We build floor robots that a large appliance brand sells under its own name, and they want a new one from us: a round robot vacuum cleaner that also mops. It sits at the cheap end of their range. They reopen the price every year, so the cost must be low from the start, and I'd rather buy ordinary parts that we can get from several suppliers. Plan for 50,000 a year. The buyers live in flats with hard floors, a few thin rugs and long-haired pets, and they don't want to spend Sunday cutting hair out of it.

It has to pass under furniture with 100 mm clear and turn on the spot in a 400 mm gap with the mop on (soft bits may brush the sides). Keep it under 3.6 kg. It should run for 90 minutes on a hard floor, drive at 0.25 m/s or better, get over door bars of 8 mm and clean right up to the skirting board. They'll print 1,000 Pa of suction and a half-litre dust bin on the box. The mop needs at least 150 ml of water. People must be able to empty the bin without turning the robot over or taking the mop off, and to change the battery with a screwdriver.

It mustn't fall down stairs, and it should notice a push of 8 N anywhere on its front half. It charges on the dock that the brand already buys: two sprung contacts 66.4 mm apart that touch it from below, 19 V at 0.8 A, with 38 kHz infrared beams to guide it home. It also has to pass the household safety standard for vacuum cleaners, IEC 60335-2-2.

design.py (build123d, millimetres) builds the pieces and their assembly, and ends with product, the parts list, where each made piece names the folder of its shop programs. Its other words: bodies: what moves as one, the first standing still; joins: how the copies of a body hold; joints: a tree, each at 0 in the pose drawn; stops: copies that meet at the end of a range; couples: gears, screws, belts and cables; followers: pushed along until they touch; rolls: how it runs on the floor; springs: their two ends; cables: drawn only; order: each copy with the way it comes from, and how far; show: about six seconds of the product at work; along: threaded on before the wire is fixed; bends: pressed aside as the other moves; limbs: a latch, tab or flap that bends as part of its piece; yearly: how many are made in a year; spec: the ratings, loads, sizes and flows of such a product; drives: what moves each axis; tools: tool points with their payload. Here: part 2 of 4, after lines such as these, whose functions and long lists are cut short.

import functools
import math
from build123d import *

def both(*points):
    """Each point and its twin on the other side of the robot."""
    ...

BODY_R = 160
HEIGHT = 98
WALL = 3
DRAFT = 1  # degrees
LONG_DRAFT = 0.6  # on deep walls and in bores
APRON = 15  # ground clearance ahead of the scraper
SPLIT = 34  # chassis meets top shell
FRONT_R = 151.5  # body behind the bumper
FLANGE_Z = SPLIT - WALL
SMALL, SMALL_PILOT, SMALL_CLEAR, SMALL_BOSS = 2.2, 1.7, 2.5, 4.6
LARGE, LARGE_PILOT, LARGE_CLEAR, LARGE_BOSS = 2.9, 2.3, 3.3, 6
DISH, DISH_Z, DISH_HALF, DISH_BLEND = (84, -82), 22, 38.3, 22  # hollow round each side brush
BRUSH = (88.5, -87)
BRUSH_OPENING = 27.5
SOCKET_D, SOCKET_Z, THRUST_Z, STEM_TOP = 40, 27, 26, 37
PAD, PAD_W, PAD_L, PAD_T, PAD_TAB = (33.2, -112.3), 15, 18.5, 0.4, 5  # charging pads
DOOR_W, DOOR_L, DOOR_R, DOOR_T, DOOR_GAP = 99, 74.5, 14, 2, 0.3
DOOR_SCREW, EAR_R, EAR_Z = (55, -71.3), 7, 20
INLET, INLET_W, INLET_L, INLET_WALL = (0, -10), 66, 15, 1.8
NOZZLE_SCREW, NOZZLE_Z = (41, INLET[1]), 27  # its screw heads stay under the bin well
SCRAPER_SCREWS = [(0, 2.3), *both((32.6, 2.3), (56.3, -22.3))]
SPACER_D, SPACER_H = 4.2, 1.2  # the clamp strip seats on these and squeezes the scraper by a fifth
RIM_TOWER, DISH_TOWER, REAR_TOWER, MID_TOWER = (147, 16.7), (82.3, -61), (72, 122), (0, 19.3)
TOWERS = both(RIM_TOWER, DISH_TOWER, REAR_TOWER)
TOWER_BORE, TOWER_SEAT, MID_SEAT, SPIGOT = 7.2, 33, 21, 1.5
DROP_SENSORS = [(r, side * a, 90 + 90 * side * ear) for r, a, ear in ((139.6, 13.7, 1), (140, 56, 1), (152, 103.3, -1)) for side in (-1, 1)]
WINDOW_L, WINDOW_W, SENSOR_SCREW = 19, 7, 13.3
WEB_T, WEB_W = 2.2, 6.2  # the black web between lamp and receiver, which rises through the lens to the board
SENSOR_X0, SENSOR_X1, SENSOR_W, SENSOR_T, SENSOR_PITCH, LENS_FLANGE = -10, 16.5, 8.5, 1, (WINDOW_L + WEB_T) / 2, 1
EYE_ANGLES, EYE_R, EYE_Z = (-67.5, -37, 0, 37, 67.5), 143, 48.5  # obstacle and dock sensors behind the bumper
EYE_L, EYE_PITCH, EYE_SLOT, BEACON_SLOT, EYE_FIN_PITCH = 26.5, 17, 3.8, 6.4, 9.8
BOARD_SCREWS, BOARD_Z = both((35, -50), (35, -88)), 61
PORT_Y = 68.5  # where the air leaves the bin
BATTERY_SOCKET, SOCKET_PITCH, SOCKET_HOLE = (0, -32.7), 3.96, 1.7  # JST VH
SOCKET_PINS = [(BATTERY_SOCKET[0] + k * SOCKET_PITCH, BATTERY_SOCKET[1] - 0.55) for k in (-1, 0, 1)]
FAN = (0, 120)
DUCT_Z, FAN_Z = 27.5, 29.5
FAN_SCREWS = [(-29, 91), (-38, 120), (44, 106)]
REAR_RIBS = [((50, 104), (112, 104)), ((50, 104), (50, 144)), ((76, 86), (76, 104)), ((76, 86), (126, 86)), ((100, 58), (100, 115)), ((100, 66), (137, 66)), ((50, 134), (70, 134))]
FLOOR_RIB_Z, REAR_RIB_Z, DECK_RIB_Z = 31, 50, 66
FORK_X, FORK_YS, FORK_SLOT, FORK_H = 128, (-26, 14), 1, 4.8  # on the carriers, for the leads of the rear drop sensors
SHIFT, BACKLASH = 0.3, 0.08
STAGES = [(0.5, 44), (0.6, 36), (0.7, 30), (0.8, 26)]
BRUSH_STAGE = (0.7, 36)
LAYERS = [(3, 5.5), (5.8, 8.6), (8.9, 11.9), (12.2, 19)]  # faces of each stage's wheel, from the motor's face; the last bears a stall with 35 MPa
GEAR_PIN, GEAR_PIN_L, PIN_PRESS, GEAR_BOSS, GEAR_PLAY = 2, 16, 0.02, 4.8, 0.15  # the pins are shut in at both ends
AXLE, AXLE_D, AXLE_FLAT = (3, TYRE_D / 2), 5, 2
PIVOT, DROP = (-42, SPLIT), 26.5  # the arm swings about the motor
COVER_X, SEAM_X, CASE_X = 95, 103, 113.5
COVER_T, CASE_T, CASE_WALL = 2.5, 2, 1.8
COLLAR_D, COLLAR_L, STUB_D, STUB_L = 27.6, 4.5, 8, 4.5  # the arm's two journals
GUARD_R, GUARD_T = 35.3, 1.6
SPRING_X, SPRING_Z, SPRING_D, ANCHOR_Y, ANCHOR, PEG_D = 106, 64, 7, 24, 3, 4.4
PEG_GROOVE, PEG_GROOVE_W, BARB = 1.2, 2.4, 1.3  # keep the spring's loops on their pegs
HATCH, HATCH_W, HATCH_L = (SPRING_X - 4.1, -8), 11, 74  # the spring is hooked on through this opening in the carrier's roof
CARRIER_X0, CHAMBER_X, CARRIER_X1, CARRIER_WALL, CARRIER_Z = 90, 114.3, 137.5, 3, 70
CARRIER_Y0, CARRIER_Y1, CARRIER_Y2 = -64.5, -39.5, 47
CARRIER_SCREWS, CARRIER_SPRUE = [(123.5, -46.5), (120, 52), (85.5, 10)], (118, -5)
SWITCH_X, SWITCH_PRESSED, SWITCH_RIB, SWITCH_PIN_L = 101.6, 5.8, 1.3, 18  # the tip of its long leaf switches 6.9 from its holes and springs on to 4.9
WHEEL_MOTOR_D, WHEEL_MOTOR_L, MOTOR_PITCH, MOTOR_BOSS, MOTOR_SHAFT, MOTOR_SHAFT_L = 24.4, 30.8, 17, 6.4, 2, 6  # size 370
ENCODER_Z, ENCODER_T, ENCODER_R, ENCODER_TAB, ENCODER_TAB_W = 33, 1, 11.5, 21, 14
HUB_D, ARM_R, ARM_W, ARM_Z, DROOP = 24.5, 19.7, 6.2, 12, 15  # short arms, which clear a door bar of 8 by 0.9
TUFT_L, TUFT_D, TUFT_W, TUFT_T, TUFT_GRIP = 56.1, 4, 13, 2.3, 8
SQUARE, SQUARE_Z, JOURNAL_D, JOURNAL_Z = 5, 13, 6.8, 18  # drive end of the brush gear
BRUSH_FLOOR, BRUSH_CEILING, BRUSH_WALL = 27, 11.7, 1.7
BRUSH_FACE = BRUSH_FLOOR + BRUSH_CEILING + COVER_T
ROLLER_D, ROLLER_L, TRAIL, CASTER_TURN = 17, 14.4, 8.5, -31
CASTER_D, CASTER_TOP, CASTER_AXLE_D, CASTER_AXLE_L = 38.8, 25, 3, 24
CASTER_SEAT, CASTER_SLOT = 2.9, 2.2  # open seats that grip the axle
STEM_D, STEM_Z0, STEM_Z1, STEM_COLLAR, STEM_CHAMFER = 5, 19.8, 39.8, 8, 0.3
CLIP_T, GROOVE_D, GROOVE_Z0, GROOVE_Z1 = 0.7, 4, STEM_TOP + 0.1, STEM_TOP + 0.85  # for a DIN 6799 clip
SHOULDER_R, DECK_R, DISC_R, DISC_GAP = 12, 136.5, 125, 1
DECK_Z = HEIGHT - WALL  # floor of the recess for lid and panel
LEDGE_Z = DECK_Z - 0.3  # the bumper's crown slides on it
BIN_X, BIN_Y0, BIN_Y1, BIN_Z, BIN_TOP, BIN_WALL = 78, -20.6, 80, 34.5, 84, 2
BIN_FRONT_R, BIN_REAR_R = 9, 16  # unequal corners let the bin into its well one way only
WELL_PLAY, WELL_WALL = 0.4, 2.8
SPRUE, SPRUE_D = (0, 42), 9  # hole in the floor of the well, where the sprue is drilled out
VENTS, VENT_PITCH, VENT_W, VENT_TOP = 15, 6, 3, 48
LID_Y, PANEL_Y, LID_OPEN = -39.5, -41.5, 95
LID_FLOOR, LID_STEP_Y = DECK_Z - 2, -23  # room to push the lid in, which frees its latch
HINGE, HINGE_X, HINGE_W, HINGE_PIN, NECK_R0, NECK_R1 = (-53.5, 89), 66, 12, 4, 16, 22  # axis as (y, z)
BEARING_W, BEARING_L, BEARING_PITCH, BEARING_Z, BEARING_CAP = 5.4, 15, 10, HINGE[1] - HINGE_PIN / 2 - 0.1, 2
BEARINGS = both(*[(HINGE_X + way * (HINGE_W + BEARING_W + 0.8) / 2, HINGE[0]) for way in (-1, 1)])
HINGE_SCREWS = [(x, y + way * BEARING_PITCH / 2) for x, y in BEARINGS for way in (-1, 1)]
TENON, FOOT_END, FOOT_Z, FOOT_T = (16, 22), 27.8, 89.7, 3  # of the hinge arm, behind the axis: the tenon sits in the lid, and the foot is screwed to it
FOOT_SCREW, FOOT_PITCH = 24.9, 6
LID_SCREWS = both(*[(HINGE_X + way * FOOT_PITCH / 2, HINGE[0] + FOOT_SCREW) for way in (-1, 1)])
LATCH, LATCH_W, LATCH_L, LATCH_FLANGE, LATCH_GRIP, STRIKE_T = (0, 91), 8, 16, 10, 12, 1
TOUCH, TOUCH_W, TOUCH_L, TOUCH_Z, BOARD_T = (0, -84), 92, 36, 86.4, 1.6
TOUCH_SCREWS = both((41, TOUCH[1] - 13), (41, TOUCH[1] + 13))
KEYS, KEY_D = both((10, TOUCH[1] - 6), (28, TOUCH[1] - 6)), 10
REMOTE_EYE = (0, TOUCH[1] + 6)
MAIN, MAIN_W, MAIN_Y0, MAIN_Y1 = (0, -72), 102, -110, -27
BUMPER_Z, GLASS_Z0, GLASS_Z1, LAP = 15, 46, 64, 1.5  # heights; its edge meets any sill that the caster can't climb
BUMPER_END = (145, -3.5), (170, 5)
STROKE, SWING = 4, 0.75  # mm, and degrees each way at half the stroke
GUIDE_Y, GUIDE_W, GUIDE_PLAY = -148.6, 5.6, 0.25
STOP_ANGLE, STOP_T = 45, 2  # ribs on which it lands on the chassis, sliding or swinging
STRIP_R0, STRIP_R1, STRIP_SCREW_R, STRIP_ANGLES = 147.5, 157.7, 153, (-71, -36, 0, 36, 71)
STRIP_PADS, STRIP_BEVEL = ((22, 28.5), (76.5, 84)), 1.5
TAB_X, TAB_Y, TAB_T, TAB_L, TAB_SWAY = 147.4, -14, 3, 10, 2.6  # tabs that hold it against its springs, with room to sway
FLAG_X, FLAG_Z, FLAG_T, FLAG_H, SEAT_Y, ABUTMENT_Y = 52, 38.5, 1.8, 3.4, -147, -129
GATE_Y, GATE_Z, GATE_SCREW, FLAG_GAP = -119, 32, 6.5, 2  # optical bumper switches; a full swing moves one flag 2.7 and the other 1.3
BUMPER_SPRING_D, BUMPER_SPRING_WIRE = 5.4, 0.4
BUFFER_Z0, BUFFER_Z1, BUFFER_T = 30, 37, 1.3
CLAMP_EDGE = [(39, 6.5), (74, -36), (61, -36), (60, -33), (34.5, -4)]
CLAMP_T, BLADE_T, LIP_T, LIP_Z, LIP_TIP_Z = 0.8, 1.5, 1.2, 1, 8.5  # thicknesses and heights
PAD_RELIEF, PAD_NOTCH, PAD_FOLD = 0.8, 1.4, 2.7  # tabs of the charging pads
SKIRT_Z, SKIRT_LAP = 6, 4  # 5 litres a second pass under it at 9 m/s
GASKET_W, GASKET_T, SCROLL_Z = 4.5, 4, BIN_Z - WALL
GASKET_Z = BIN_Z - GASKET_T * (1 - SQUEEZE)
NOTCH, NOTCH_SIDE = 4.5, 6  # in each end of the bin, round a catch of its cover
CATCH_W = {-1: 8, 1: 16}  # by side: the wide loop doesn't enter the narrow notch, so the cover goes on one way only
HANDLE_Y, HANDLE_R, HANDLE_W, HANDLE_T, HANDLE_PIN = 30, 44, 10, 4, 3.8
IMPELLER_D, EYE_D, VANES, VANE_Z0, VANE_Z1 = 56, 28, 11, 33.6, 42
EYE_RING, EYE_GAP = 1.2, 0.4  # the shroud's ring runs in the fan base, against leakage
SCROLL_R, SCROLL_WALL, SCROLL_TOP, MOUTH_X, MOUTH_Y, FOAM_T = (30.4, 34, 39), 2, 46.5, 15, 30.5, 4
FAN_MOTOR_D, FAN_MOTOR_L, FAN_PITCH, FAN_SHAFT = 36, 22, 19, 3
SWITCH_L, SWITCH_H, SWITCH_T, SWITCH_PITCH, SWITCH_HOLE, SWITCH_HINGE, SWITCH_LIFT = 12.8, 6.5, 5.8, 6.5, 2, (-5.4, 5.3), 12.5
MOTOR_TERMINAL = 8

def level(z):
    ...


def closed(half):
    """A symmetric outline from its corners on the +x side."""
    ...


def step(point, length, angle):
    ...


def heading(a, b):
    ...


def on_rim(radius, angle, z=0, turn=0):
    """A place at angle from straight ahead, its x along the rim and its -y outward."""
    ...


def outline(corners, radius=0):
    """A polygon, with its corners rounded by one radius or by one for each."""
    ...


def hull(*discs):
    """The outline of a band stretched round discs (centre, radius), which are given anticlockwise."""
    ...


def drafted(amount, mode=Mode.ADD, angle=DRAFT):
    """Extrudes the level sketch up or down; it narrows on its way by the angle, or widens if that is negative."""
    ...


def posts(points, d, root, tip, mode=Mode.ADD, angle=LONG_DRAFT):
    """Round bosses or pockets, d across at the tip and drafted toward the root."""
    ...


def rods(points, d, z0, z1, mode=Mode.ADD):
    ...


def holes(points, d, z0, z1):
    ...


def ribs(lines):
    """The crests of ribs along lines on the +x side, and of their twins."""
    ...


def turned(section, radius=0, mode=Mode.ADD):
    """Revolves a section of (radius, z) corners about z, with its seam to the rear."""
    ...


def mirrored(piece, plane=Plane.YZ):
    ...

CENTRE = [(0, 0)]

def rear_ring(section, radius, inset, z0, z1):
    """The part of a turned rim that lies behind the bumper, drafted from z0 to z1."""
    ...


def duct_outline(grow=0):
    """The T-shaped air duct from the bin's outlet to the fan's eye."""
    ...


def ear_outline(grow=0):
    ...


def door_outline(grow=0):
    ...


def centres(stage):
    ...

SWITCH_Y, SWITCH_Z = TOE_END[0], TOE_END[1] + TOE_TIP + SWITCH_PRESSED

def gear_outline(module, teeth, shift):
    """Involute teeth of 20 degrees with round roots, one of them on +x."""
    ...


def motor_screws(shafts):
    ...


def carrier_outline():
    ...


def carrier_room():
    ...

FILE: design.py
@functools.cache
def carrier_blank():
    """The hood over a wheel: it holds the arm's journals down and anchors its spring."""
    top = CARRIER_Z + CARRIER_WALL
    with BuildPart() as carrier:
        with BuildSketch(level(SPLIT)):
            add(carrier_outline())
        drafted(top - SPLIT, angle=LONG_DRAFT)
        with BuildSketch(level(SPLIT)):
            for ear, way in zip(CARRIER_SCREWS, (135, 270, 0)):
                add(hull((ear, 3.6), (step(ear, 7, way), 4.5)))
        drafted(WALL)
        with BuildSketch(level(SPLIT)):
            add(carrier_room())
        drafted(CARRIER_Z - SPLIT, Mode.SUBTRACT, LONG_DRAFT)
        with BuildSketch(level(CARRIER_Z)):  # upper stop of the arm
            with Locations((CASE_X + 4, AXLE[0])):
                Rectangle(13, 2)
        drafted(AXLE[1] + GUARD_R - CARRIER_Z)
        with BuildSketch(level(CARRIER_Z)):  # rib with the barbed peg for the spring, under the hatch
            with Locations((SPRING_X + 1.2, ANCHOR_Y - ANCHOR / 2 - 0.6)):
                Rectangle(3.2, CARRIER_Y2 - ANCHOR_Y, align=Align.MIN)
        drafted(SPRING_Z - ANCHOR / 2 - CARRIER_Z)
        with BuildSketch(level(SPRING_Z - ANCHOR / 2)):
            with Locations((SPRING_X, ANCHOR_Y)):
                Rectangle(6, ANCHOR)
            with Locations((SPRING_X - 2.2, ANCHOR_Y + BARB / 2)):
                Rectangle(1.6, ANCHOR + BARB)
        drafted(ANCHOR)
        with BuildSketch(level(SPRING_Z + ANCHOR / 2)):
            with Locations(HATCH):
                Rectangle(HATCH_W, HATCH_L)
        drafted(top - SPRING_Z, Mode.SUBTRACT, -DRAFT)
        with BuildSketch(level(SWITCH_Z - 2.5)):  # the drop switch hangs between two ribs
            with Locations(*[(COVER_X - 1.5, SWITCH_Y + way * (SWITCH_T / 2 + 0.15 + SWITCH_RIB / 2)) for way in (-1, 1)]):
                Rectangle(CHAMBER_X - COVER_X + 2.5, SWITCH_RIB, align=(Align.MIN, Align.CENTER))
        drafted(CARRIER_Z + 3 - SWITCH_Z, angle=-0.5)
        with Locations((SWITCH_X - 2.3, SWITCH_Y, top)):  # window for its leads
            Box(7.4, 3, 2 * CARRIER_WALL + 1, mode=Mode.SUBTRACT)
        with BuildSketch(level(top)):
            with Locations(*[(FORK_X + way * (FORK_SLOT / 2 + 0.8), y) for y in FORK_YS for way in (-1, 1)]):
                RectangleRounded(1.6, 5, 0.6)
        drafted(FORK_H, angle=0.5)
        posts([CARRIER_SPRUE], 4, top, top + FORK_H, angle=DRAFT)  # the sprue is cut off level with the forks
        for x0, x1, d in ((CARRIER_X0 - 1, COVER_X + 1, COLLAR_D + 0.3), (CASE_X, CHAMBER_X + 4.2, STUB_D + 0.25)):
            with Locations(Location(((x0 + x1) / 2, *PIVOT), (0, 90, 0))):
                Cylinder(d / 2, x1 - x0, mode=Mode.SUBTRACT)
        holes(CARRIER_SCREWS, LARGE_CLEAR, SPLIT, SPLIT + WALL)
    return carrier.part


def switch_pins(side):
    """The inner end of each pin that holds a drop switch; z points forward."""
    return [Location((side * (SWITCH_X + way * SWITCH_PITCH / 2), SWITCH_Y + SWITCH_T / 2 + SWITCH_RIB, SWITCH_Z), (90, 0, 0)) for way in (-1, 1)]


def switch_cores(side):
    """The holes for those pins, run on forward."""
    return [place * Pos(0, 0, -1) * Cylinder(SWITCH_HOLE / 2, 45, align=(Align.CENTER, Align.CENTER, Align.MIN), mode=Mode.PRIVATE) for place in switch_pins(side)]


@functools.cache
def make_carrier_r():
    cores = switch_cores(1)
    with BuildPart() as carrier:
        add(carrier_blank())
        add(cores, mode=Mode.SUBTRACT)
    return carrier.part


def make_carrier_l():
    return mirrored(make_carrier_r())


def make_dust_patch():
    """Self-adhesive film over the carrier's hatch"""
    with BuildPart() as patch:
        with BuildSketch():
            RectangleRounded(HATCH_W + 8, HATCH_L + 6, 2)
        extrude(amount=0.3)
    return patch.part


def coil(d, wire, length):
    with BuildPart() as spring:
        rods(CENTRE, d, 0, length)
        holes(CENTRE, d - 2 * wire, 0, length)
    return spring.part


WHEEL_SPRING_WIRE, LOOP_L = 0.8, 5
WHEEL_SPRING_Y0, WHEEL_SPRING_Y1 = PIVOT[0] - PEG_D / 2 + PEG_GROOVE - WHEEL_SPRING_WIRE, ANCHOR_Y + ANCHOR / 2 + 0.9  # its loops lie round both pegs


def make_wheel_spring():
    length = WHEEL_SPRING_Y1 - WHEEL_SPRING_Y0
    with BuildPart() as spring:
        add(coil(SPRING_D, WHEEL_SPRING_WIRE, length))
        with Locations((0, 0, 0), (0, 0, length)):
            with GridLocations(0, SPRING_D + 2 * WHEEL_SPRING_WIRE, 1, 2):
                Box(SPRING_D, SPRING_D, 2 * LOOP_L, mode=Mode.SUBTRACT)
    return spring.part


def make_encoder_board():
    with BuildPart() as board:
        with BuildSketch():
            Circle(ENCODER_R)
            RectangleRounded(ENCODER_TAB, ENCODER_TAB_W, 1, align=(Align.MIN, Align.CENTER))
            fillet(vertices().filter_by(lambda v: abs(math.hypot(v.X, v.Y) - ENCODER_R) < 0.01 and v.X > 0 and abs(v.Y) > 1), 1.5)
        extrude(amount=ENCODER_T)
        holes(CENTRE, 4, 0, ENCODER_T)
        holes(both((MOTOR_TERMINAL, 0)), 2, 0, ENCODER_T)
    return board.part


def brush_shafts():
    """Motor, two gear pins and spindle of the brush unit on the +x side."""
    second = step(BRUSH, centres(BRUSH_STAGE), 220)
    first = step(second, centres(STAGES[1]), 160)
    return [step(first, centres(STAGES[0]), 60), first, second, BRUSH]


def brush_screws():
    motor, first, _, spindle = brush_shafts()
    return [step(first, 19.2, 273), step(spindle, 19.2, 48), step(motor, 19.4, 105)]


def brush_outline(inset=0):
    return hull(*[(at, r - inset) for at, r in zip(brush_shafts(), (13.4, 13.8, 13.7, 15.5))])


def brush_flange():
    with BuildSketch() as sketch:
        add(brush_outline())
        for ear, shaft in zip(brush_screws(), (brush_shafts()[k] for k in (1, 3, 0))):
            add(hull((ear, 3.2), (step(ear, 9, heading(ear, shaft)), 4.5)))
    return sketch.sketch


@functools.cache
def make_brush_case_r():
    _, first, second, spindle = brush_shafts()
    top, floor, nose = BRUSH_FLOOR + BRUSH_CEILING, BRUSH_FLOOR + BRUSH_WALL, DISH_Z + 0.3
    with BuildPart() as case:
        with BuildSketch(level(top)):
            add(brush_flange())
        extrude(amount=-2)
        with BuildSketch(level(top - 2)):
            add(brush_outline())
        drafted(BRUSH_FLOOR - top + 2)
        posts([spindle], BRUSH_OPENING - 0.5, BRUSH_FLOOR, nose)  # the nose fills the opening in the dish
        posts([first, second], GEAR_BOSS + 3, BRUSH_FLOOR, BRUSH_FLOOR - 1.5)
        posts([first], GEAR_PIN + 2.2, BRUSH_FLOOR - 1.5, BRUSH_FLOOR - 2.4)  # closes the pin's hole; the chassis closes the other
        with BuildSketch(level(top)):
            add(brush_outline(BRUSH_WALL))
        drafted(floor - top, Mode.SUBTRACT)
        posts([spindle], BRUSH_OPENING - 4, floor, nose + BRUSH_WALL, Mode.SUBTRACT)
        posts([spindle], JOURNAL_D + 3.4, nose + 1, BRUSH_FACE - LAYERS[2][1] - 0.1)
        posts([spindle], JOURNAL_D + 3.4, nose, JOURNAL_Z + 1)
        for pin, (_, z) in zip((first, second), LAYERS[1:]):
            posts([pin], GEAR_BOSS, floor - 0.5, BRUSH_FACE - z - 0.25)
        posts([spindle], JOURNAL_D + 0.18, top, JOURNAL_Z, Mode.SUBTRACT)
        holes([first, second], GEAR_PIN - PIN_PRESS, BRUSH_FLOOR - 1.6, top)
        holes(brush_screws(), SMALL_CLEAR, top - 2, top)
    return case.part


def make_brush_case_l():
    return mirrored(make_brush_case_r())


@functools.cache
def make_brush_cover_r():
    shafts = motor, first, second, spindle = brush_shafts()
    under, gear_top = BRUSH_FACE - COVER_T, BRUSH_FACE - LAYERS[2][0]
    with BuildPart() as cover:
        with BuildSketch(level(under)):
            add(brush_flange())
        extrude(amount=COVER_T)
        for pin, (z, _) in zip((first, second), LAYERS):
            posts([pin], GEAR_BOSS, under, BRUSH_FACE - z + 0.1)
        posts([spindle], 4.4, under, gear_top + 0.2)  # upper bearing of the brush gear
        rods([spindle], 3, gear_top - 2, gear_top + 0.2)
        holes([first, second], GEAR_PIN + 0.04, gear_top, BRUSH_FACE - 1)
        holes([motor], MOTOR_BOSS + 0.1, under, BRUSH_FACE)
        holes(motor_screws(shafts), 2.8, under, BRUSH_FACE)
        holes(brush_screws(), SMALL_CLEAR, under, BRUSH_FACE)
    return cover.part


def make_brush_cover_l():
    return mirrored(make_brush_cover_r())


def make_brush_gear():
    """Wheel, journal and square in one; z is the height above the floor."""
    z0, z1 = (BRUSH_FACE - z for z in reversed(LAYERS[2]))
    with BuildPart() as gear:
        extrude(level(z0) * gear_outline(*BRUSH_STAGE, -SHIFT), z1 - z0)
        posts(CENTRE, JOURNAL_D, z0, JOURNAL_Z)
        with BuildSketch(level(JOURNAL_Z)):
            RectangleRounded(SQUARE, SQUARE, 0.6)
        drafted(SQUARE_Z - JOURNAL_Z, angle=LONG_DRAFT)
        posts(CENTRE, 3, z1, JOURNAL_Z + 2.5, Mode.SUBTRACT)
        holes(CENTRE, SMALL_PILOT, SQUARE_Z, JOURNAL_Z + 1)
    return gear.part


def tuft_place(k):
    """The mouth of an arm, z pointing out along the tuft."""
    return Rot(0, 0, 120 * k) * Location((ARM_R, 0, ARM_Z), (0, 90 + DROOP, 0))


def brush_hub_blank():
    r, belt, top = HUB_D / 2, 13.2, DISH_Z - 0.7
    with BuildPart() as arm:
        for way in (-1, 1):
            with BuildSketch(level(belt)):
                Rectangle(ARM_R, ARM_W, align=(Align.MIN, Align.CENTER))
            drafted(8 * way)
        with Locations(tuft_place(0)):
            Box(6, 2 * ARM_W, 2 * (ARM_R - 8.5), mode=Mode.INTERSECT)
    with BuildPart() as hub:
        turned([(0, 9.5), (8, 9.5), (r - 0.5, 11.3), (r, belt), (r - 0.15, top), (0, top)], [0, 4, 2, 0, 0, 0])
        with PolarLocations(0, 3):
            add(arm.part)
        turned([(6.6, 13), (r - 2.2, 14.2), (r - 1.9, top), (0, top), (0, JOURNAL_Z), (5.2, JOURNAL_Z), (5.4, 14.2)], mode=Mode.SUBTRACT)
        posts(CENTRE, 10, 9, 11.9, Mode.SUBTRACT, DRAFT)
        with BuildSketch(level(11.9)):
            Rectangle(5.6, 5.6)
        drafted(-0.6)
        with BuildSketch(level(SQUARE_Z)):
            RectangleRounded(SQUARE, SQUARE, 0.4)
        drafted(JOURNAL_Z - SQUARE_Z, Mode.SUBTRACT, -LONG_DRAFT)
        holes(CENTRE, SMALL_CLEAR, 9, SQUARE_Z)
    return hub.part


def make_brush_hub():
    with BuildPart() as hub:
        add(brush_hub_blank())
        with Locations(*[tuft_place(k) for k in range(3)]):
            Cylinder(TUFT_D / 2, 2 * TUFT_GRIP, mode=Mode.SUBTRACT)
    return hub.part


def make_tuft():
    ripples, slope = 14, math.radians(DROOP)
    bend = (TUFT_L * math.sin(slope) - ARM_Z) / math.cos(slope) + TUFT_T / 2
    with BuildPart() as tuft:
        for t in (0, 0.5, 1):
            thick, wide = (TUFT_D - 0.1 + t * (tip - TUFT_D + 0.1) for tip in (TUFT_T, TUFT_W))
            with BuildSketch(level(t * TUFT_L)):
                with BuildLine():
                    rim = [step((0, 0), 0.5, 90 + 180 * k / ripples) for k in range(2 * ripples)]
                    Spline([(x * thick * (1 - (0.02 + 0.28 * t) * (k % 2)) - bend * t * t * (3 - t) / 2, y * wide) for k, (x, y) in enumerate(rim)], periodic=True)
                make_face()
        loft()
        rods(CENTRE, TUFT_D + 0.1, -TUFT_GRIP, 0)
    return tuft.part


def make_felt_seal():
    with BuildPart() as felt:
        rods(CENTRE, JOURNAL_D + 3.8, 0, 1)
        holes(CENTRE, JOURNAL_D - 0.7, 0, 1)
    return felt.part


def caster_body_blank():
    """Its z is the height above the floor; the roller trails toward +y."""
    r, wall, roof, axle = CASTER_D / 2, 1.6, ROLLER_D + 1, ROLLER_D / 2
    cheek = ROLLER_L / 2 + 0.3

    def dome(inset):
        with BuildSketch(Plane.YZ) as section:
            with BuildLine():
                TangentArc((0, 6.5 + inset), (r - 0.15 - inset, 15.5 + inset / 2), tangent=(1, 0))
                Polyline((r - 0.15 - inset, 15.5 + inset / 2), (r - inset, CASTER_TOP), (0, CASTER_TOP), (0, 6.5 + inset))
            make_face()
        return section.sketch

    def pocket(grow):
        with BuildSketch() as plan:
            with Locations((0, -0.7 - grow)):
                RectangleRounded(2 * (cheek + grow), 25, 1.5 + grow, align=(Align.CENTER, Align.MIN))
            Circle(r - wall + 0.1 + grow, mode=Mode.INTERSECT)
        return plan.sketch

    with BuildPart() as room:
        revolve(dome(wall), Axis.Z)
        with BuildSketch(level(roof + wall)):
            add(pocket(wall))
        drafted(-15, Mode.SUBTRACT, -DRAFT)
        posts(CENTRE, STEM_D + 3.6, 5, CASTER_TOP, Mode.SUBTRACT)
    with BuildPart() as body:
        revolve(dome(0), Axis.Z)
        with BuildSketch(level(axle - 1.8)):  # cheeks for the axle
            with Locations((0, TRAIL)):
                RectangleRounded(2 * cheek + 5.6, 7.4, 2)
        drafted(7.5, angle=-DRAFT)
        add(room.part, mode=Mode.SUBTRACT)
        with BuildSketch(level(roof)):
            add(pocket(0))
        drafted(-15, Mode.SUBTRACT, -LONG_DRAFT)
        with BuildSketch(Plane.YZ):
            add(hull(((TRAIL, axle), CASTER_SLOT / 2), ((TRAIL, 2), CASTER_SLOT / 2 + 0.1)))
        extrude(amount=CASTER_AXLE_L / 2 + 0.2, both=True, mode=Mode.SUBTRACT)
        holes(CENTRE, STEM_D - 0.1, STEM_Z0 - 0.3, CASTER_TOP)
    return body.part


def make_caster_body():
    with BuildPart() as body:
        add(caster_body_blank())
        with Locations(Location((0, TRAIL, ROLLER_D / 2), (0, 90, 0))):
            Cylinder(CASTER_SEAT / 2, CASTER_D, mode=Mode.SUBTRACT)
    return body.part


def make_caster_roller():
    r, half = ROLLER_D / 2, ROLLER_L / 2
    with BuildPart() as roller:
        with BuildSketch(Plane.YZ):
            with BuildLine():
                TangentArc((r, 0), (r - 1.1, half), tangent=(-0.02, 1))
                Polyline((r - 1.1, half), (r - 2.7, half), (r - 2.9, 1), (3.2, 1), (3, half), (CASTER_AXLE_D / 2 + 0.16, half), (CASTER_AXLE_D / 2 + 0.08, 0), (r, 0))
            make_face()
        revolve(axis=Axis.Z)
        mirror(about=Plane.XY)
    return roller.part


def stem_section():
    r, collar, c = STEM_D / 2, STEM_COLLAR / 2, STEM_CHAMFER
    return [(0, STEM_Z0), (r - c, STEM_Z0), (r, STEM_Z0 + c), (r, CASTER_TOP), (collar, CASTER_TOP), (collar, THRUST_Z), (r, THRUST_Z), (r, STEM_Z1 - c), (r - c, STEM_Z1), (0, STEM_Z1)]


def make_caster_stem():
    with BuildPart() as stem:
        turned(stem_section())
        turned([(GROOVE_D / 2, GROOVE_Z0), (STEM_D, GROOVE_Z0), (STEM_D, GROOVE_Z1), (GROOVE_D / 2, GROOVE_Z1)], mode=Mode.SUBTRACT)
    return stem.part


def lean(height, angle=LONG_DRAFT):
    return height * math.tan(math.radians(angle))


def bin_outline(grow=0):
    front, rear = BIN_FRONT_R + grow, BIN_REAR_R + grow
    return outline(closed([(BIN_X + grow, BIN_Y0 - grow), (BIN_X + grow, BIN_Y1 + grow)]), [front, rear, rear, front])


def port(y, grow=0):
    """The clear opening of the inlet, or of the bin's outlet."""
    with BuildSketch() as sketch:
        with Locations((0, y)):
            RectangleRounded(INLET_W - 2 * INLET_WALL + 2 * grow, INLET_L - 2 * INLET_WALL + 2 * grow, 1.2 + grow)
    return sketch.sketch


def shell_fittings():
    """All that hangs from the deck."""
    with BuildPart() as fittings:
        with BuildSketch(level(BIN_Z - WALL)):
            add(bin_outline(WELL_PLAY + WELL_WALL))
        drafted(HEIGHT - BIN_Z, angle=-LONG_DRAFT)
        posts(TOWERS, LARGE_BOSS - 0.2, HEIGHT, TOWER_SEAT + WALL, angle=0.5)
        with BuildSketch(level(DECK_RIB_Z)):
            add(ribs(REAR_RIBS))
        drafted(HEIGHT - DECK_RIB_Z, angle=-0.5)
        posts([MID_TOWER], LARGE_BOSS, BIN_Z - 1, MID_SEAT + WALL)
        posts(TOUCH_SCREWS, SMALL_BOSS, HEIGHT, TOUCH_Z + BOARD_T)
        with BuildSketch(level(BEARING_Z)):  # bearings of the lid
            with Locations(*BEARINGS):
                RectangleRounded(BEARING_W, BEARING_L, 1)
        drafted(DECK_Z - BEARING_Z, angle=-DRAFT)
        with BuildSketch(level(LID_FLOOR - WALL)):  # the deck steps down under the lid
            add(disc_part(LID_STEP_Y - WALL, 1, DISC_R + WALL + 0.6))
        drafted(HEIGHT - LID_FLOOR + 1, angle=-DRAFT)
        with BuildSketch(level(LID_FLOOR - LATCH_GRIP)):
            with Locations(LATCH):
                RectangleRounded(LATCH_W + 3.4, LATCH_W + 3.4, 1.5)
        drafted(LATCH_L, angle=-LONG_DRAFT)
        eyes = [on_rim(EYE_R + SENSOR_T / 2 + 3.5, angle) for angle in EYE_ANGLES]
        for z, length, inward in ((EYE_Z + SENSOR_W + 0.1, 8.4, 1.1), (EYE_Z - 1, 6.2, 0)):  # fins that hold each eye board down, and part its lamp from its receivers
            with BuildSketch(level(z)):
                with Locations(*[eye * Pos(way * EYE_FIN_PITCH / 2, inward) for eye in eyes for way in (-1, 1)]):
                    Rectangle(1.1 + 2 * lean(z - EYE_Z + 1, 0.5), length)
            drafted(HEIGHT - z, angle=-0.5)
    return fittings.part


@functools.cache
def top_shell_blank():
    under, knee, low = DECK_Z - WALL, FRONT_R - lean(LEDGE_Z - SPLIT), SPLIT - 15
    crest = BODY_R - lean(HEIGHT - SPLIT)
    with BuildPart() as room:
        turned([(0, under), (DISC_R + 3.2, under), (DISC_R + 3.3, DECK_Z), (DECK_R - WALL, DECK_Z), (DECK_R - WALL + 0.1, LEDGE_Z - WALL), (knee - WALL, LEDGE_Z - WALL), (FRONT_R - WALL, SPLIT),
                (BODY_R + 5, SPLIT), (BODY_R + 5, low - 1), (0, low - 1)], [0, 0, 0, 0, 0, 7.5 - WALL, 0, 0, 0, 0])
        add(rear_ring([(DISC_R + 5, DECK_Z), (crest - WALL, DECK_Z), (BODY_R - WALL, SPLIT), (DISC_R + 5, SPLIT)], [0, SHOULDER_R - WALL, 0, 0], WALL + 0.5, low, HEIGHT + 1))
        add(shell_fittings(), mode=Mode.SUBTRACT)
    with BuildPart() as shell:
        turned([(0, DECK_Z), (DISC_R + DISC_GAP, DECK_Z), (DISC_R + DISC_GAP + 0.1, HEIGHT), (DECK_R, HEIGHT), (DECK_R + 0.1, LEDGE_Z), (knee, LEDGE_Z), (FRONT_R, SPLIT), (FRONT_R, low), (0, low)], [0, 0, 0, 0, 0, 7.5, 0, 0, 0])
        add(rear_ring([(DISC_R + 5, HEIGHT), (crest, HEIGHT), (BODY_R, SPLIT), (DISC_R + 5, SPLIT)], [0, SHOULDER_R, 0, 0], 0.2, low, HEIGHT + 1))
        add(room.part, mode=Mode.SUBTRACT)
        for y, z, r in (((LID_Y + PANEL_Y) / 2, DECK_Z - 0.5, DISC_R + 0.8), (LID_STEP_Y, LID_FLOOR, DISC_R + 0.5)):
            with BuildSketch(level(z)):
                add(disc_part(y, 1, r))
            drafted(DECK_Z - z, Mode.SUBTRACT, -DRAFT)
        with BuildSketch(level(BIN_Z)):
            add(bin_outline(WELL_PLAY))
        drafted(HEIGHT - BIN_Z, Mode.SUBTRACT, -LONG_DRAFT)
        with BuildSketch(level(BIN_Z - WALL)):
            for y in (INLET[1], PORT_Y):
                add(port(y, GASKET_W + 0.4))
        extrude(amount=WALL, mode=Mode.SUBTRACT)
        with BuildSketch(level(VENT_TOP)):
            with Locations((0, BODY_R - 3)):
                with GridLocations(VENT_PITCH, 0, VENTS, 1):
                    Rectangle(VENT_W, 14)
        drafted(SPLIT - VENT_TOP - 1, Mode.SUBTRACT, -DRAFT)
        with BuildSketch(level(EYE_Z + SENSOR_W + 1)):
            with Locations(*[on_rim(FRONT_R - 1, angle) for angle in EYE_ANGLES]):
                Rectangle(BEACON_SLOT, 7)
                with GridLocations(EYE_PITCH, 0, 2, 1):
                    Rectangle(EYE_SLOT, 7)
        drafted(SPLIT - EYE_Z - SENSOR_W - 2, Mode.SUBTRACT, -LONG_DRAFT)
        with BuildSketch(level(FLAG_Z + 5.5)):
            with Locations(*both((FLAG_X, -141))):
                Rectangle(8, 12)
        drafted(-11, Mode.SUBTRACT, -DRAFT)
        with BuildSketch(level(DECK_Z)):  # slots for the hinge arms
            with Locations(*both((HINGE_X, LID_Y))):
                Rectangle(HINGE_W + 3.6, FOOT_END + 0.7 + HINGE[0] - LID_Y, align=(Align.CENTER, Align.MIN))
        extrude(amount=LID_FLOOR - WALL - DECK_Z, mode=Mode.SUBTRACT)
        with BuildSketch(level(under)):
            with Locations(*KEYS, REMOTE_EYE):
                Circle(KEY_D / 2 + 0.5)
        extrude(amount=WALL, mode=Mode.SUBTRACT)
        with BuildSketch(Plane.YZ):
            add(hull((HINGE, HINGE_PIN / 2 + 0.1), ((HINGE[0], HINGE[1] - 5), HINGE_PIN / 2 + 0.2)))
        extrude(amount=HINGE_X + HINGE_W + 2, both=True, mode=Mode.SUBTRACT)
        for w, z in ((LATCH_W + 0.1, LID_FLOOR - LATCH_GRIP - 1), (LATCH_FLANGE + 0.4, LID_FLOOR - 1)):
            with BuildSketch(level(z)):
                with Locations(LATCH):
                    Rectangle(w, w)
            drafted(DECK_Z - z, Mode.SUBTRACT, -0.5)
        posts(both(DISH_TOWER), 3.4, HEIGHT, TOWER_SEAT + 13.5, Mode.SUBTRACT, 0.5)
        holes(both(DISH_TOWER), LARGE_PILOT, low, TOWER_SEAT + 11.5)
        posts(both(RIM_TOWER, REAR_TOWER), LARGE_PILOT - 0.35, TOWER_SEAT + WALL, TOWER_SEAT + 25, Mode.SUBTRACT, 0.5)
        holes([MID_TOWER], LARGE_PILOT, low, BIN_Z - 1.8)
        holes(TOUCH_SCREWS + HINGE_SCREWS, SMALL_PILOT, low, DECK_Z - 1.3)
    return shell.part


def make_top_shell():
    with BuildPart() as shell:
        add(top_shell_blank())
        holes([SPRUE], SPRUE_D, BIN_Z - WALL, BIN_Z)
    return shell.part


def disc_part(y, way, r=DISC_R):
    with BuildSketch() as sketch:
        Circle(r)
        with Locations((0, y + way * DISC_R)):
            Rectangle(3 * DISC_R, 2 * DISC_R, mode=Mode.INTERSECT)
        fillet(sketch.vertices().filter_by(lambda v: abs(v.Y - y) < 0.01), 3)
    return sketch.sketch


def make_lid():
    with BuildPart() as lid:
        with BuildSketch(level(DECK_Z)):
            add(disc_part(LID_Y, 1))
        drafted(WALL)
        sockets = both((HINGE_X, HINGE[0] + sum(TENON) / 2))
        with BuildSketch(level(DECK_Z)):
            with Locations(*sockets):
                Rectangle(HINGE_W + 2.9, TENON[1] - TENON[0] + 2.9)
        drafted(-2)
        with BuildSketch(level(FOOT_Z)):  # bosses for the feet of the hinge arms
            with Locations(*both((HINGE_X, HINGE[0] + FOOT_SCREW))):
                SlotOverall(FOOT_PITCH + SMALL_BOSS, SMALL_BOSS)
        drafted(DECK_Z - FOOT_Z, angle=-LONG_DRAFT)
        with BuildSketch(level(DECK_Z)):  # the sockets widen to lead the tenons in
            with Locations(*sockets):
                Rectangle(HINGE_W + 0.1, TENON[1] - TENON[0] + 0.1)
        drafted(-2, Mode.SUBTRACT, -8)
        holes(LID_SCREWS, SMALL_PILOT, FOOT_Z, HEIGHT - 1.3)
        with BuildSketch(level(DECK_Z)):  # seat of the latch's strike
            with Locations(LATCH):
                Rectangle(LATCH_W + 0.3, LATCH_W + 0.3)
        drafted(STRIKE_T, Mode.SUBTRACT)
    return lid.part


LID_PUSH = math.degrees((DECK_Z - LID_FLOOR) / (DISC_R - HINGE[0]))  # 1.6 at the latch, which needs 1.2


def make_touch_panel():
    with BuildPart() as panel:
        with BuildSketch(level(DECK_Z)):
            add(disc_part(PANEL_Y, -1))
        drafted(WALL)
        posts(KEYS, KEY_D + 2, HEIGHT, HEIGHT - 0.3, Mode.SUBTRACT, 60)  # finger dimples
    return panel.part

def hinge_arm_blank():
    """A goose neck in the (y, z) plane about the lid's axis; its spoke meets the deck when the lid is open."""
    edge, half, rib = (LID_Y - HINGE[0], DECK_Z - WALL - HINGE[1]), (NECK_R1 - NECK_R0) / 2 - 0.1, 2.1
    spoke = heading((0, 0), edge) - math.degrees(math.asin(half / math.hypot(*edge))) - LID_OPEN
    sole, instep, top = FOOT_Z - FOOT_T - HINGE[1], FOOT_Z - HINGE[1], DECK_Z - HINGE[1]
    with BuildPart() as arm:
        with BuildSketch():
            Circle(NECK_R1)
            Circle(NECK_R0, mode=Mode.SUBTRACT)
            Polygon((0, 0), step((0, 0), 30, spoke), (30, -30), (30, edge[1]), align=None, mode=Mode.INTERSECT)
            add(hull(((0, 0), half), (step((0, 0), (NECK_R0 + NECK_R1) / 2 - 0.2, spoke), half)))
            Polygon((NECK_R0 + 0.5, 0), (NECK_R0 + 2, sole), (FOOT_END, sole), (FOOT_END, instep), (TENON[1], instep), (TENON[1], top), (TENON[0], top), (TENON[0], edge[1] + 0.3), align=None)
        drafted(HINGE_W / 2)
        with BuildSketch(level(HINGE_W / 2)):  # cored from both faces
            Circle(NECK_R1 - rib)
            Circle(NECK_R0 + rib, mode=Mode.SUBTRACT)
            Polygon((0, 0), step((0, 0), 30, spoke + 4), (30, -30), (30, top), align=None, mode=Mode.INTERSECT)
            add(hull((step((0, 0), HINGE_PIN + 1, spoke), half - rib), (step((0, 0), NECK_R0 - 1, spoke), half - rib)))
        drafted(1.6 - HINGE_W / 2, Mode.SUBTRACT)
        mirror(about=Plane.XY)
        rods(CENTRE, HINGE_PIN, -HINGE_W / 2 - 4, HINGE_W / 2 + 4)
    return arm.part


def foot_cores():
    """The holes for the two screws in a hinge arm's foot, run on downward."""
    return [Location((FOOT_SCREW, FOOT_Z - HINGE[1] + 1, way * FOOT_PITCH / 2), (90, 0, 0)) * Cylinder(SMALL_CLEAR / 2, 46, align=(Align.CENTER, Align.CENTER, Align.MIN), mode=Mode.PRIVATE)
            for way in (-1, 1)]


def make_hinge_arm():
    cores = foot_cores()
    with BuildPart() as arm:
        add(hinge_arm_blank())
        add(cores, mode=Mode.SUBTRACT)
    return arm.part


def make_hinge_cap():
    """Closes one bearing of a hinge arm."""
    with BuildPart() as cap:
        with BuildSketch():
            RectangleRounded(BEARING_W, BEARING_L + 1, 1)
            with GridLocations(0, BEARING_PITCH, 1, 2):
                Circle(SMALL_CLEAR / 2, mode=Mode.SUBTRACT)
        extrude(amount=-BEARING_CAP)
    return cap.part


def make_touch_board():
    with BuildPart() as board:
        with BuildSketch():
            RectangleRounded(TOUCH_W, TOUCH_L, 2)
        extrude(amount=BOARD_T)
        holes([(x - TOUCH[0], y - TOUCH[1]) for x, y in TOUCH_SCREWS], SMALL_CLEAR, 0, BOARD_T)
    return board.part


def make_main_board():
    with BuildPart() as board:
        with BuildSketch():
            with Locations((0, MAIN_Y0 - MAIN[1])):
                RectangleRounded(MAIN_W, MAIN_Y1 - MAIN_Y0, 3, align=(Align.CENTER, Align.MIN))
        extrude(amount=BOARD_T)
        for points, d in ((BOARD_SCREWS, SMALL_CLEAR), (SOCKET_PINS, SOCKET_HOLE)):
            holes([(x - MAIN[0], y - MAIN[1]) for x, y in points], d, 0, BOARD_T)
    return board.part


def make_sensor_board():
    with BuildPart() as board:
        with BuildSketch():
            with Locations((SENSOR_X0, 0)):
                RectangleRounded(SENSOR_X1 - SENSOR_X0, SENSOR_W, 2, align=(Align.MIN, Align.CENTER))
        extrude(amount=SENSOR_T)
        holes([(SENSOR_SCREW, 0)], SMALL_CLEAR, 0, SENSOR_T)
    return board.part


def make_eye_board():
    with BuildPart() as board:
        with BuildSketch():
            RectangleRounded(EYE_L, SENSOR_W, 1)
        extrude(amount=SENSOR_T)
    return board.part


def make_sensor_lens():
    """Two clear cups, for lamp and receiver, that hang by one flange on either side of the window's web."""
    cup = SENSOR_PITCH - WEB_T - 0.2
    with BuildPart() as lens:
        with BuildSketch():
            add(outline([(-10.3, -4.3), (10.3, -4.3), (SENSOR_X1, -2.6), (SENSOR_X1, 2.6), (10.3, 4.3), (-10.3, 4.3)], 1))
            Rectangle(WEB_T, WEB_W + 0.2, mode=Mode.SUBTRACT)
        extrude(amount=LENS_FLANGE)
        with BuildSketch():
            with GridLocations(SENSOR_PITCH, 0, 2, 1):
                RectangleRounded(cup, WINDOW_W - 0.2, 0.8)
        drafted(-7, angle=LONG_DRAFT)
        with BuildSketch(level(LENS_FLANGE)):
            with GridLocations(SENSOR_PITCH, 0, 2, 1):
                RectangleRounded(cup - 2.2, WINDOW_W - 2.4, 0.5)
        drafted(-7, Mode.SUBTRACT, LONG_DRAFT)
        holes([(SENSOR_SCREW, 0)], SMALL_CLEAR, 0, 2)
    return lens.part


def front_ring(section, z0, z1, radius=0):
    """The part of a turned ring that belongs to the bumper; its ends are drafted from z0 to z1."""
    (x0, y0), (x1, y1) = BUMPER_END
    with BuildPart() as ring:
        turned(section, radius)
        with BuildSketch(level(z0)):
            add(outline(closed([(x1, -x1), (x1, y1), (x0 - 25, y0 - (y1 - y0) * 25 / (x1 - x0))])))
        drafted(z1 - z0, Mode.INTERSECT, LONG_DRAFT)
    return ring.part


def skin(z):
    """Radius of the bumper's outside."""
    return BODY_R - lean(z - BUMPER_Z, DRAFT)


def strip_screws():
    return [step((0, 0), STRIP_SCREW_R, angle - 90) for angle in STRIP_ANGLES]


def make_bumper():
    seat, top = BUMPER_Z + WALL, GLASS_Z0
    inner = BODY_R - WALL - 0.3
    with BuildPart() as bumper:
        add(front_ring([(STRIP_R1 + 0.3, BUMPER_Z), (BODY_R, BUMPER_Z), (skin(top), top), (skin(top) - 1.3, top), (skin(top) - 1.35, top + LAP), (inner + lean(top + LAP - seat, DRAFT), top + LAP),
                        (inner, seat), (STRIP_R1 + 0.2, seat)], BUMPER_Z - 1, top + 2))
        with BuildSketch(level(FLANGE_Z - 0.3)):  # bosses for the strip; they reach under the chassis flange
            for at in strip_screws()[:2] + strip_screws()[3:]:
                add(hull((at, 2.4), (step(at, 3.2, heading((0, 0), at)), 1.4)))
                add(hull((at, 0.8), (step(at, -3, heading((0, 0), at)), 0.7)))
        drafted(seat + 0.3 - FLANGE_Z, angle=-LONG_DRAFT)
        with BuildSketch(level(SPLIT - 0.2)):  # the middle boss is the guide; and the two stop ribs
            add(outline(closed([(1.5, -inner - 0.8), (GUIDE_W / 2, -STRIP_SCREW_R - 1), (GUIDE_W / 2, GUIDE_Y)]), [0, 0, 0.6, 0.6, 0, 0]))
            tip = FRONT_R + STROKE * math.cos(math.radians(STOP_ANGLE)) + STOP_T / 2
            for side in (-1, 1):
                add(hull(*[(step((0, 0), r, side * STOP_ANGLE - 90), STOP_T / 2) for r in (tip, inner + 0.1)]))
        drafted(seat + 0.2 - SPLIT, angle=-0.5)
        for side in (-1, 1):  # flags, which also guide the springs
            low, high, root = FLAG_Z - FLAG_H / 2, FLAG_Z + FLAG_H / 2, SEAT_Y - 2.3
            with BuildSketch(Plane.YZ.offset(side * FLAG_X)):
                Polygon((root, seat), (SEAT_Y - 0.2, seat), (SEAT_Y, low), (GATE_Y - FLAG_GAP, low), (GATE_Y - FLAG_GAP - 0.05, high), (SEAT_Y, high), (SEAT_Y - 0.05, high + 3), (root, high + 3), align=None)
            flag = extrude(amount=FLAG_T / 2, both=True, mode=Mode.PRIVATE).solid()
            add(flag.draft(flag.faces().filter_by(Axis.X), level(FLAG_Z), 0.5))
        holes(strip_screws(), SMALL_PILOT, seat, seat + 6)
        posts(strip_screws(), SMALL + 0.2, SPLIT, seat + 6, Mode.SUBTRACT)
    return bumper.part


def make_bumper_window():
    z0, z1 = GLASS_Z0, GLASS_Z1
    return front_ring([(skin(z0) - 1.25, z0), (skin(z0), z0), (skin(z1), z1), (skin(z1) - 1.2, z1), (skin(z1) - 1.25, z1 + LAP), (skin(z1) - 2.8, z1 + LAP), (skin(z0) - 2.8, z0 + LAP + 0.05),
                       (skin(z0) - 1.3, z0 + LAP + 0.05)], BUMPER_Z - 1, z1 + 2)


def make_bumper_crown():
    z, crest, lip = GLASS_Z1, skin(HEIGHT), DECK_R + STROKE + 0.6
    return front_ring([(skin(z) - 1.15, z), (skin(z), z), (crest, HEIGHT), (lip + 0.1, HEIGHT), (lip, LEDGE_Z + 0.1), (crest - 2.8, LEDGE_Z + 0.1), (skin(z) - 2.8, z + LAP + 0.05), (skin(z) - 1.2, z + LAP + 0.05)],
                      BUMPER_Z - 1, HEIGHT + 1, [0, 0, SHOULDER_R, 0, 0, SHOULDER_R - 3.5, 0, 0])


def make_bumper_buffer():
    z0, z1 = BUFFER_Z0, BUFFER_Z1
    with BuildPart() as buffer:
        turned([(skin(z0), z0), (skin(z0) + BUFFER_T, z0), (skin(z1) + BUFFER_T - 0.1, z1), (skin(z1), z1)])
        with BuildSketch(level(z0)):
            add(outline(closed([(BODY_R + 9, -BODY_R - 9), (BODY_R + 9, -12)])))
        drafted(z1 - z0, Mode.INTERSECT)
    return buffer.part


def make_bumper_strip():
    z0, z1 = BUMPER_Z, BUMPER_Z + WALL
    with BuildPart() as strip:
        add(front_ring([(STRIP_R0 + STRIP_BEVEL, z0), (STRIP_R1 - 0.1, z0), (STRIP_R1, z1), (STRIP_R0, z1), (STRIP_R0 + 0.05, z0 + STRIP_BEVEL)], z1 + 1, z0 - 1))
        with BuildSketch(level(z1)):  # the edge gives way to the drop sensors
            with Locations(*[on_rim(STRIP_R0 - 3, angle) for _, angle, _ in DROP_SENSORS[:4]]):
                Trapezoid(38, 9, 30, rotation=180)
        extrude(amount=-WALL, mode=Mode.SUBTRACT)
        with BuildSketch(level(z0)):  # skid pads
            for a0, a1 in STRIP_PADS:
                Polygon(*[step((0, 0), r, a - 90) for r, a in ((STRIP_R0 + 2, a0), (STRIP_R1 - 0.6, a0), (STRIP_R1 - 0.6, a1), (STRIP_R0 + 2, a1))], align=None)
            mirror(about=Plane.YZ)
        drafted(-0.6, angle=10)
        with BuildSketch(level(FLANGE_Z)):
            with Locations(*both((TAB_X + TAB_T / 2, TAB_Y))):
                Rectangle(TAB_T, TAB_L)
        drafted(z1 - FLANGE_Z, angle=-0.5)
        with BuildSketch(level(FLANGE_Z)):
            with Locations(*both((TAB_X + TAB_T / 2, TAB_Y))):
                Rectangle(TAB_T, TAB_L)
        drafted(WALL - 0.2, angle=0.5)
        holes(strip_screws(), 4.6, z0, z0 + 1.2)
        holes(strip_screws(), SMALL_CLEAR, z0, z1)
    return strip.part


def make_bumper_spring():
    return coil(BUMPER_SPRING_D, BUMPER_SPRING_WIRE, ABUTMENT_Y - SEAT_Y - 0.1)


def make_battery_door():
    with BuildPart() as door:
        with BuildSketch(level(APRON)):
            add(door_outline())
        extrude(amount=DOOR_T)
        with BuildSketch(level(EAR_Z + DOOR_T)):  # the ears step up into the dishes
            add(ear_outline())
            Rectangle(DOOR_W - 1.4, 400, mode=Mode.SUBTRACT)
        extrude(amount=-DOOR_T)
        for side in (-1, 1):
            with BuildSketch(Plane.XZ.offset(-DOOR_SCREW[1])):
                x = side * (DOOR_W / 2 - 0.9)
                Polygon((x, APRON), (x + side * 1.7, APRON), (x + side * 1.8, EAR_Z + DOOR_T), (x + side * 0.1, EAR_Z + DOOR_T), align=None)
            extrude(amount=EAR_R, both=True)
        holes(both(DOOR_SCREW), SMALL_CLEAR, EAR_Z, EAR_Z + DOOR_T)
    return door.part


def pad_shape(folded):
    """The charging pad, its contact face on z = 0; its two tabs are folded over inside the chassis."""
    t, end, rise = PAD_T, PAD_L / 2, PAD_T + WALL
    with BuildPart() as pad:
        with BuildSketch():
            RectangleRounded(PAD_W, PAD_L, 0.5)
            with GridLocations(0, PAD_L, 1, 2):
                Rectangle(PAD_TAB + 2 * PAD_RELIEF, 2 * PAD_NOTCH, mode=Mode.SUBTRACT)
        extrude(amount=t)
        y = end - t
        if folded:
            path = [(end - 1.5, 0), (y, 0), (y, rise + t), (y - 2.8, rise + t), (y - 2.8, rise), (y - t, rise), (y - t, t), (end - 1.5, t)], [0, 2 * t, t + 0.1, 0, 0, 0.1, t, 0]
        else:
            path = [(end - 1.5, 0), (y, 0), (y, rise + PAD_FOLD), (y - t, rise + PAD_FOLD), (y - t, t), (end - 1.5, t)], [0, 2 * t, 0, 0, t, 0]
        tab = extrude(Plane.YZ * outline(*path), PAD_TAB / 2, both=True)
        add(tab.mirror(Plane.XZ))
    return pad.part


def make_charging_pad():
    return pad_shape(True)


def make_clamp_strip():
    with BuildPart() as strip:
        with BuildSketch():
            add(outline(closed(CLAMP_EDGE), [4, 0.6, 1, 0.6, 3, 3, 0.6, 1, 0.6, 4]))
        extrude(amount=CLAMP_T)
        holes(SCRAPER_SCREWS, SMALL_CLEAR, 0, CLAMP_T)
    return strip.part


def make_scraper():
    """A flange above the clamp strip, and a lip that stops 1 above the floor; its wings rise to let the tufts pass."""
    root, corner = CLAMP_EDGE[3:]
    wing = heading(corner, root)
    front = [step(root, LIP_T, wing - 90), (corner[0] - LIP_T * math.tan(math.radians(-wing / 2)), corner[1] - LIP_T)]
    with BuildPart() as scraper:
        with BuildSketch(level(APRON)):
            add(outline(closed([(38.8, 6.2), (70.5, -32.4), root, *front])))
        extrude(amount=-BLADE_T)
        with BuildSketch(level(APRON - BLADE_T)):
            add(outline(closed([corner, root, *front])))
        drafted(LIP_Z + BLADE_T - APRON, angle=DRAFT)
        with BuildSketch(Plane.XZ):
            Polygon((corner[0], 0), (corner[0], LIP_Z), (root[0] + 2, LIP_TIP_Z + 1), (root[0] + 2, 0), align=None)
            mirror(about=Plane.YZ)
        extrude(amount=50, both=True, mode=Mode.SUBTRACT)
        holes(SCRAPER_SCREWS, SPACER_D + 0.2, APRON - BLADE_T, APRON)
    return scraper.part


def make_nozzle():
    with BuildPart() as nozzle:
        with BuildSketch(level(APRON)):
            add(port(INLET[1], INLET_WALL))
        drafted(NOZZLE_Z - APRON, angle=-LONG_DRAFT)
        with BuildSketch(level(NOZZLE_Z)):
            add(hull(*[(at, 3.4) for at in both(NOZZLE_SCREW)]))
            add(port(INLET[1], GASKET_W + 0.2))
        extrude(amount=2)
        with BuildSketch(level(NOZZLE_Z + 2)):  # land for the gasket
            add(port(INLET[1], GASKET_W))
        drafted(GASKET_Z - NOZZLE_Z - 2)
        with BuildSketch(level(APRON)):
            add(port(INLET[1]))
        drafted(GASKET_Z - APRON, Mode.SUBTRACT, -LONG_DRAFT)
        holes(both(NOZZLE_SCREW), SMALL_CLEAR, NOZZLE_Z, GASKET_Z)
    return nozzle.part


def make_skirt():
    """Carries the nozzle's front and sides down toward the floor; the scraper closes the rear. It folds away at a sill."""
    with BuildPart() as skirt:
        with BuildSketch(level(APRON)):
            add(port(INLET[1], INLET_WALL - 0.3))
        drafted(SKIRT_Z - APRON)
        with BuildSketch(level(APRON)):  # tongue that is glued into the nozzle
            add(port(INLET[1], -0.02))
        drafted(SKIRT_LAP, angle=0.5)
        with BuildSketch(level(APRON + SKIRT_LAP)):
            add(port(INLET[1], -1.15))
        drafted(SKIRT_Z - APRON - SKIRT_LAP, Mode.SUBTRACT, -2)
        with BuildSketch(level(APRON)):
            with Locations((0, CLAMP_EDGE[-1][1] - LIP_T - 0.8)):
                Rectangle(2 * INLET_W, INLET_L, align=(Align.CENTER, Align.MIN))
        extrude(amount=SKIRT_LAP + 1, mode=Mode.SUBTRACT)
        with BuildSketch(level(APRON)):
            with Locations((0, CLAMP_EDGE[-1][1] - LIP_T - 0.8)):
                Rectangle(2 * INLET_W, INLET_L, align=(Align.CENTER, Align.MIN))
        drafted(SKIRT_Z - APRON - 1, Mode.SUBTRACT, -DRAFT)
    return skirt.part


def make_bin_gasket():
    with BuildPart() as gasket:
        with BuildSketch():
            add(port(0, GASKET_W))
            add(port(0), mode=Mode.SUBTRACT)
        extrude(amount=GASKET_T)
    return gasket.part


def make_duct_gasket():
    with BuildPart() as gasket:
        with BuildSketch():
            add(duct_outline(WALL + 0.8))
            add(duct_outline(-0.7), mode=Mode.SUBTRACT)
        extrude(amount=3)
    return gasket.part


def scroll_outline(grow=0, mouth=0):
    """A spiral of three arcs about the fan's axis, and the outlet that leaves it to the rear."""
    r0, r1, r2 = SCROLL_R
    tongue = step((0, 0), r0 + grow, math.degrees(math.acos((MOUTH_X - grow) / (r0 + grow))))
    with BuildSketch() as sketch:
        with BuildLine():
            RadiusArc(tongue, (0, r0 + grow), -r0 - grow)
            CenterArc((0, (r0 - r1) / 2), (r0 + r1) / 2 + grow, 90, 180)
            CenterArc((0, r2 - r1), r2 + grow, 270, 90)
            Polyline((r2 + grow, r2 - r1), (r2 + grow, MOUTH_Y + mouth), (tongue[0], MOUTH_Y + mouth), tongue)
        make_face()
    return Pos(*FAN) * sketch.sketch


def fan_ears():
    with BuildSketch() as sketch:
        for ear in FAN_SCREWS:
            add(hull((ear, 3.4), (step(ear, 11, heading(ear, FAN)), 5)))
    return sketch.sketch


def make_fan_base():
    """Lid of the chassis duct and floor of the scroll."""
    with BuildPart() as base:
        with BuildSketch(level(FAN_Z)):
            add(duct_outline(WALL + 1.5))
            add(scroll_outline(SCROLL_WALL))
            add(fan_ears())
            add(port(PORT_Y), mode=Mode.SUBTRACT)
            with Locations(FAN):
                Circle(EYE_D / 2 + EYE_RING + EYE_GAP, mode=Mode.SUBTRACT)
            with Locations(*FAN_SCREWS):
                Circle(SMALL_CLEAR / 2, mode=Mode.SUBTRACT)
        extrude(amount=SCROLL_Z - FAN_Z)
        with BuildSketch(level(SCROLL_Z)):  # land for the gasket
            add(port(PORT_Y, GASKET_W))
            add(port(PORT_Y), mode=Mode.SUBTRACT)
        extrude(amount=GASKET_Z - SCROLL_Z)
    return base.part


def make_fan_scroll():
    with BuildPart() as scroll:
        with BuildSketch(level(SCROLL_Z)):
            add(scroll_outline(SCROLL_WALL))
        drafted(SCROLL_TOP + 2 - SCROLL_Z)
        with BuildSketch(level(SCROLL_Z)):
            add(fan_ears())
        drafted(2)
        with BuildSketch(level(SCROLL_Z)):
            add(scroll_outline(0, 2))
        drafted(SCROLL_TOP - SCROLL_Z, Mode.SUBTRACT)
        holes([FAN], 8.1, SCROLL_TOP, SCROLL_TOP + 2)
        holes(both((FAN_PITCH / 2, FAN[1])), 2.8, SCROLL_TOP, SCROLL_TOP + 2)
        holes(FAN_SCREWS, SMALL_CLEAR, SCROLL_Z, SCROLL_Z + 2)
    return scroll.part


def make_impeller():
    """Back plate and backward-curved vanes; it turns anticlockwise seen from above."""
    r0, r1 = EYE_D / 2 - 1, IMPELLER_D / 2 - 1
    with BuildPart() as impeller:
        rods(CENTRE, IMPELLER_D, VANE_Z1, VANE_Z1 + 1.5)
        with BuildSketch(level(VANE_Z1)):
            with BuildLine():
                spine = ThreePointArc(step((0, 0), r0, 0), step((0, 0), (r0 + r1) / 2, -27), step((0, 0), r1, -43))
                ThreePointArc(*[spine @ t + (spine % t).cross(Vector(0, 0, 1)) * 1.2 for t in (0, 0.5, 1)])
                for t in (0, 1):
                    Line(spine @ t, spine @ t + (spine % t).cross(Vector(0, 0, 1)) * 1.2)
            vane = make_face(mode=Mode.PRIVATE)
            with PolarLocations(0, VANES):
                add(vane)
        drafted(VANE_Z0 - VANE_Z1)
        posts(CENTRE, FAN_SHAFT + 3.4, VANE_Z1, VANE_Z1 - 4, angle=5)
        holes(CENTRE, FAN_SHAFT - 0.03, VANE_Z1 - 4, VANE_Z1 + 2)
    return impeller.part


def make_impeller_shroud():
    """Its rim centres it on the tips of the vanes."""
    r, ring, foot = IMPELLER_D / 2, EYE_D / 2 + EYE_RING, FAN_Z + 0.3
    with BuildPart() as shroud:
        turned([(EYE_D / 2 + 0.1, foot), (ring - 0.05, foot), (ring, VANE_Z0 - 1.3), (r + 0.6, VANE_Z0 - 1.3), (r + 0.6, VANE_Z0 + 0.6), (r - 0.6, VANE_Z0 + 0.6), (r - 0.9, VANE_Z0), (EYE_D / 2, VANE_Z0)])
    return shroud.part


def make_exhaust_foam():
    """Coarse reticulated foam, 20 pores to the inch."""
    with BuildPart() as foam:
        with BuildSketch():
            RectangleRounded(SCROLL_R[2] - MOUTH_X, SCROLL_TOP - SCROLL_Z, 0.6)
        extrude(amount=FOAM_T)
    return foam.part


def tub_outline(grow=0):
    with BuildSketch() as sketch:
        add(bin_outline(grow))
        for side, w in CATCH_W.items():
            with Locations((side * (BIN_X + NOTCH), HANDLE_Y)):
                RectangleRounded(2 * (2 * NOTCH - grow), w + 2 * (NOTCH_SIDE - grow), 2.5 - grow, mode=Mode.SUBTRACT)
    return sketch.sketch


FLARE = lean(BIN_TOP - BIN_Z)
CATCH_X = BIN_X - NOTCH + FLARE
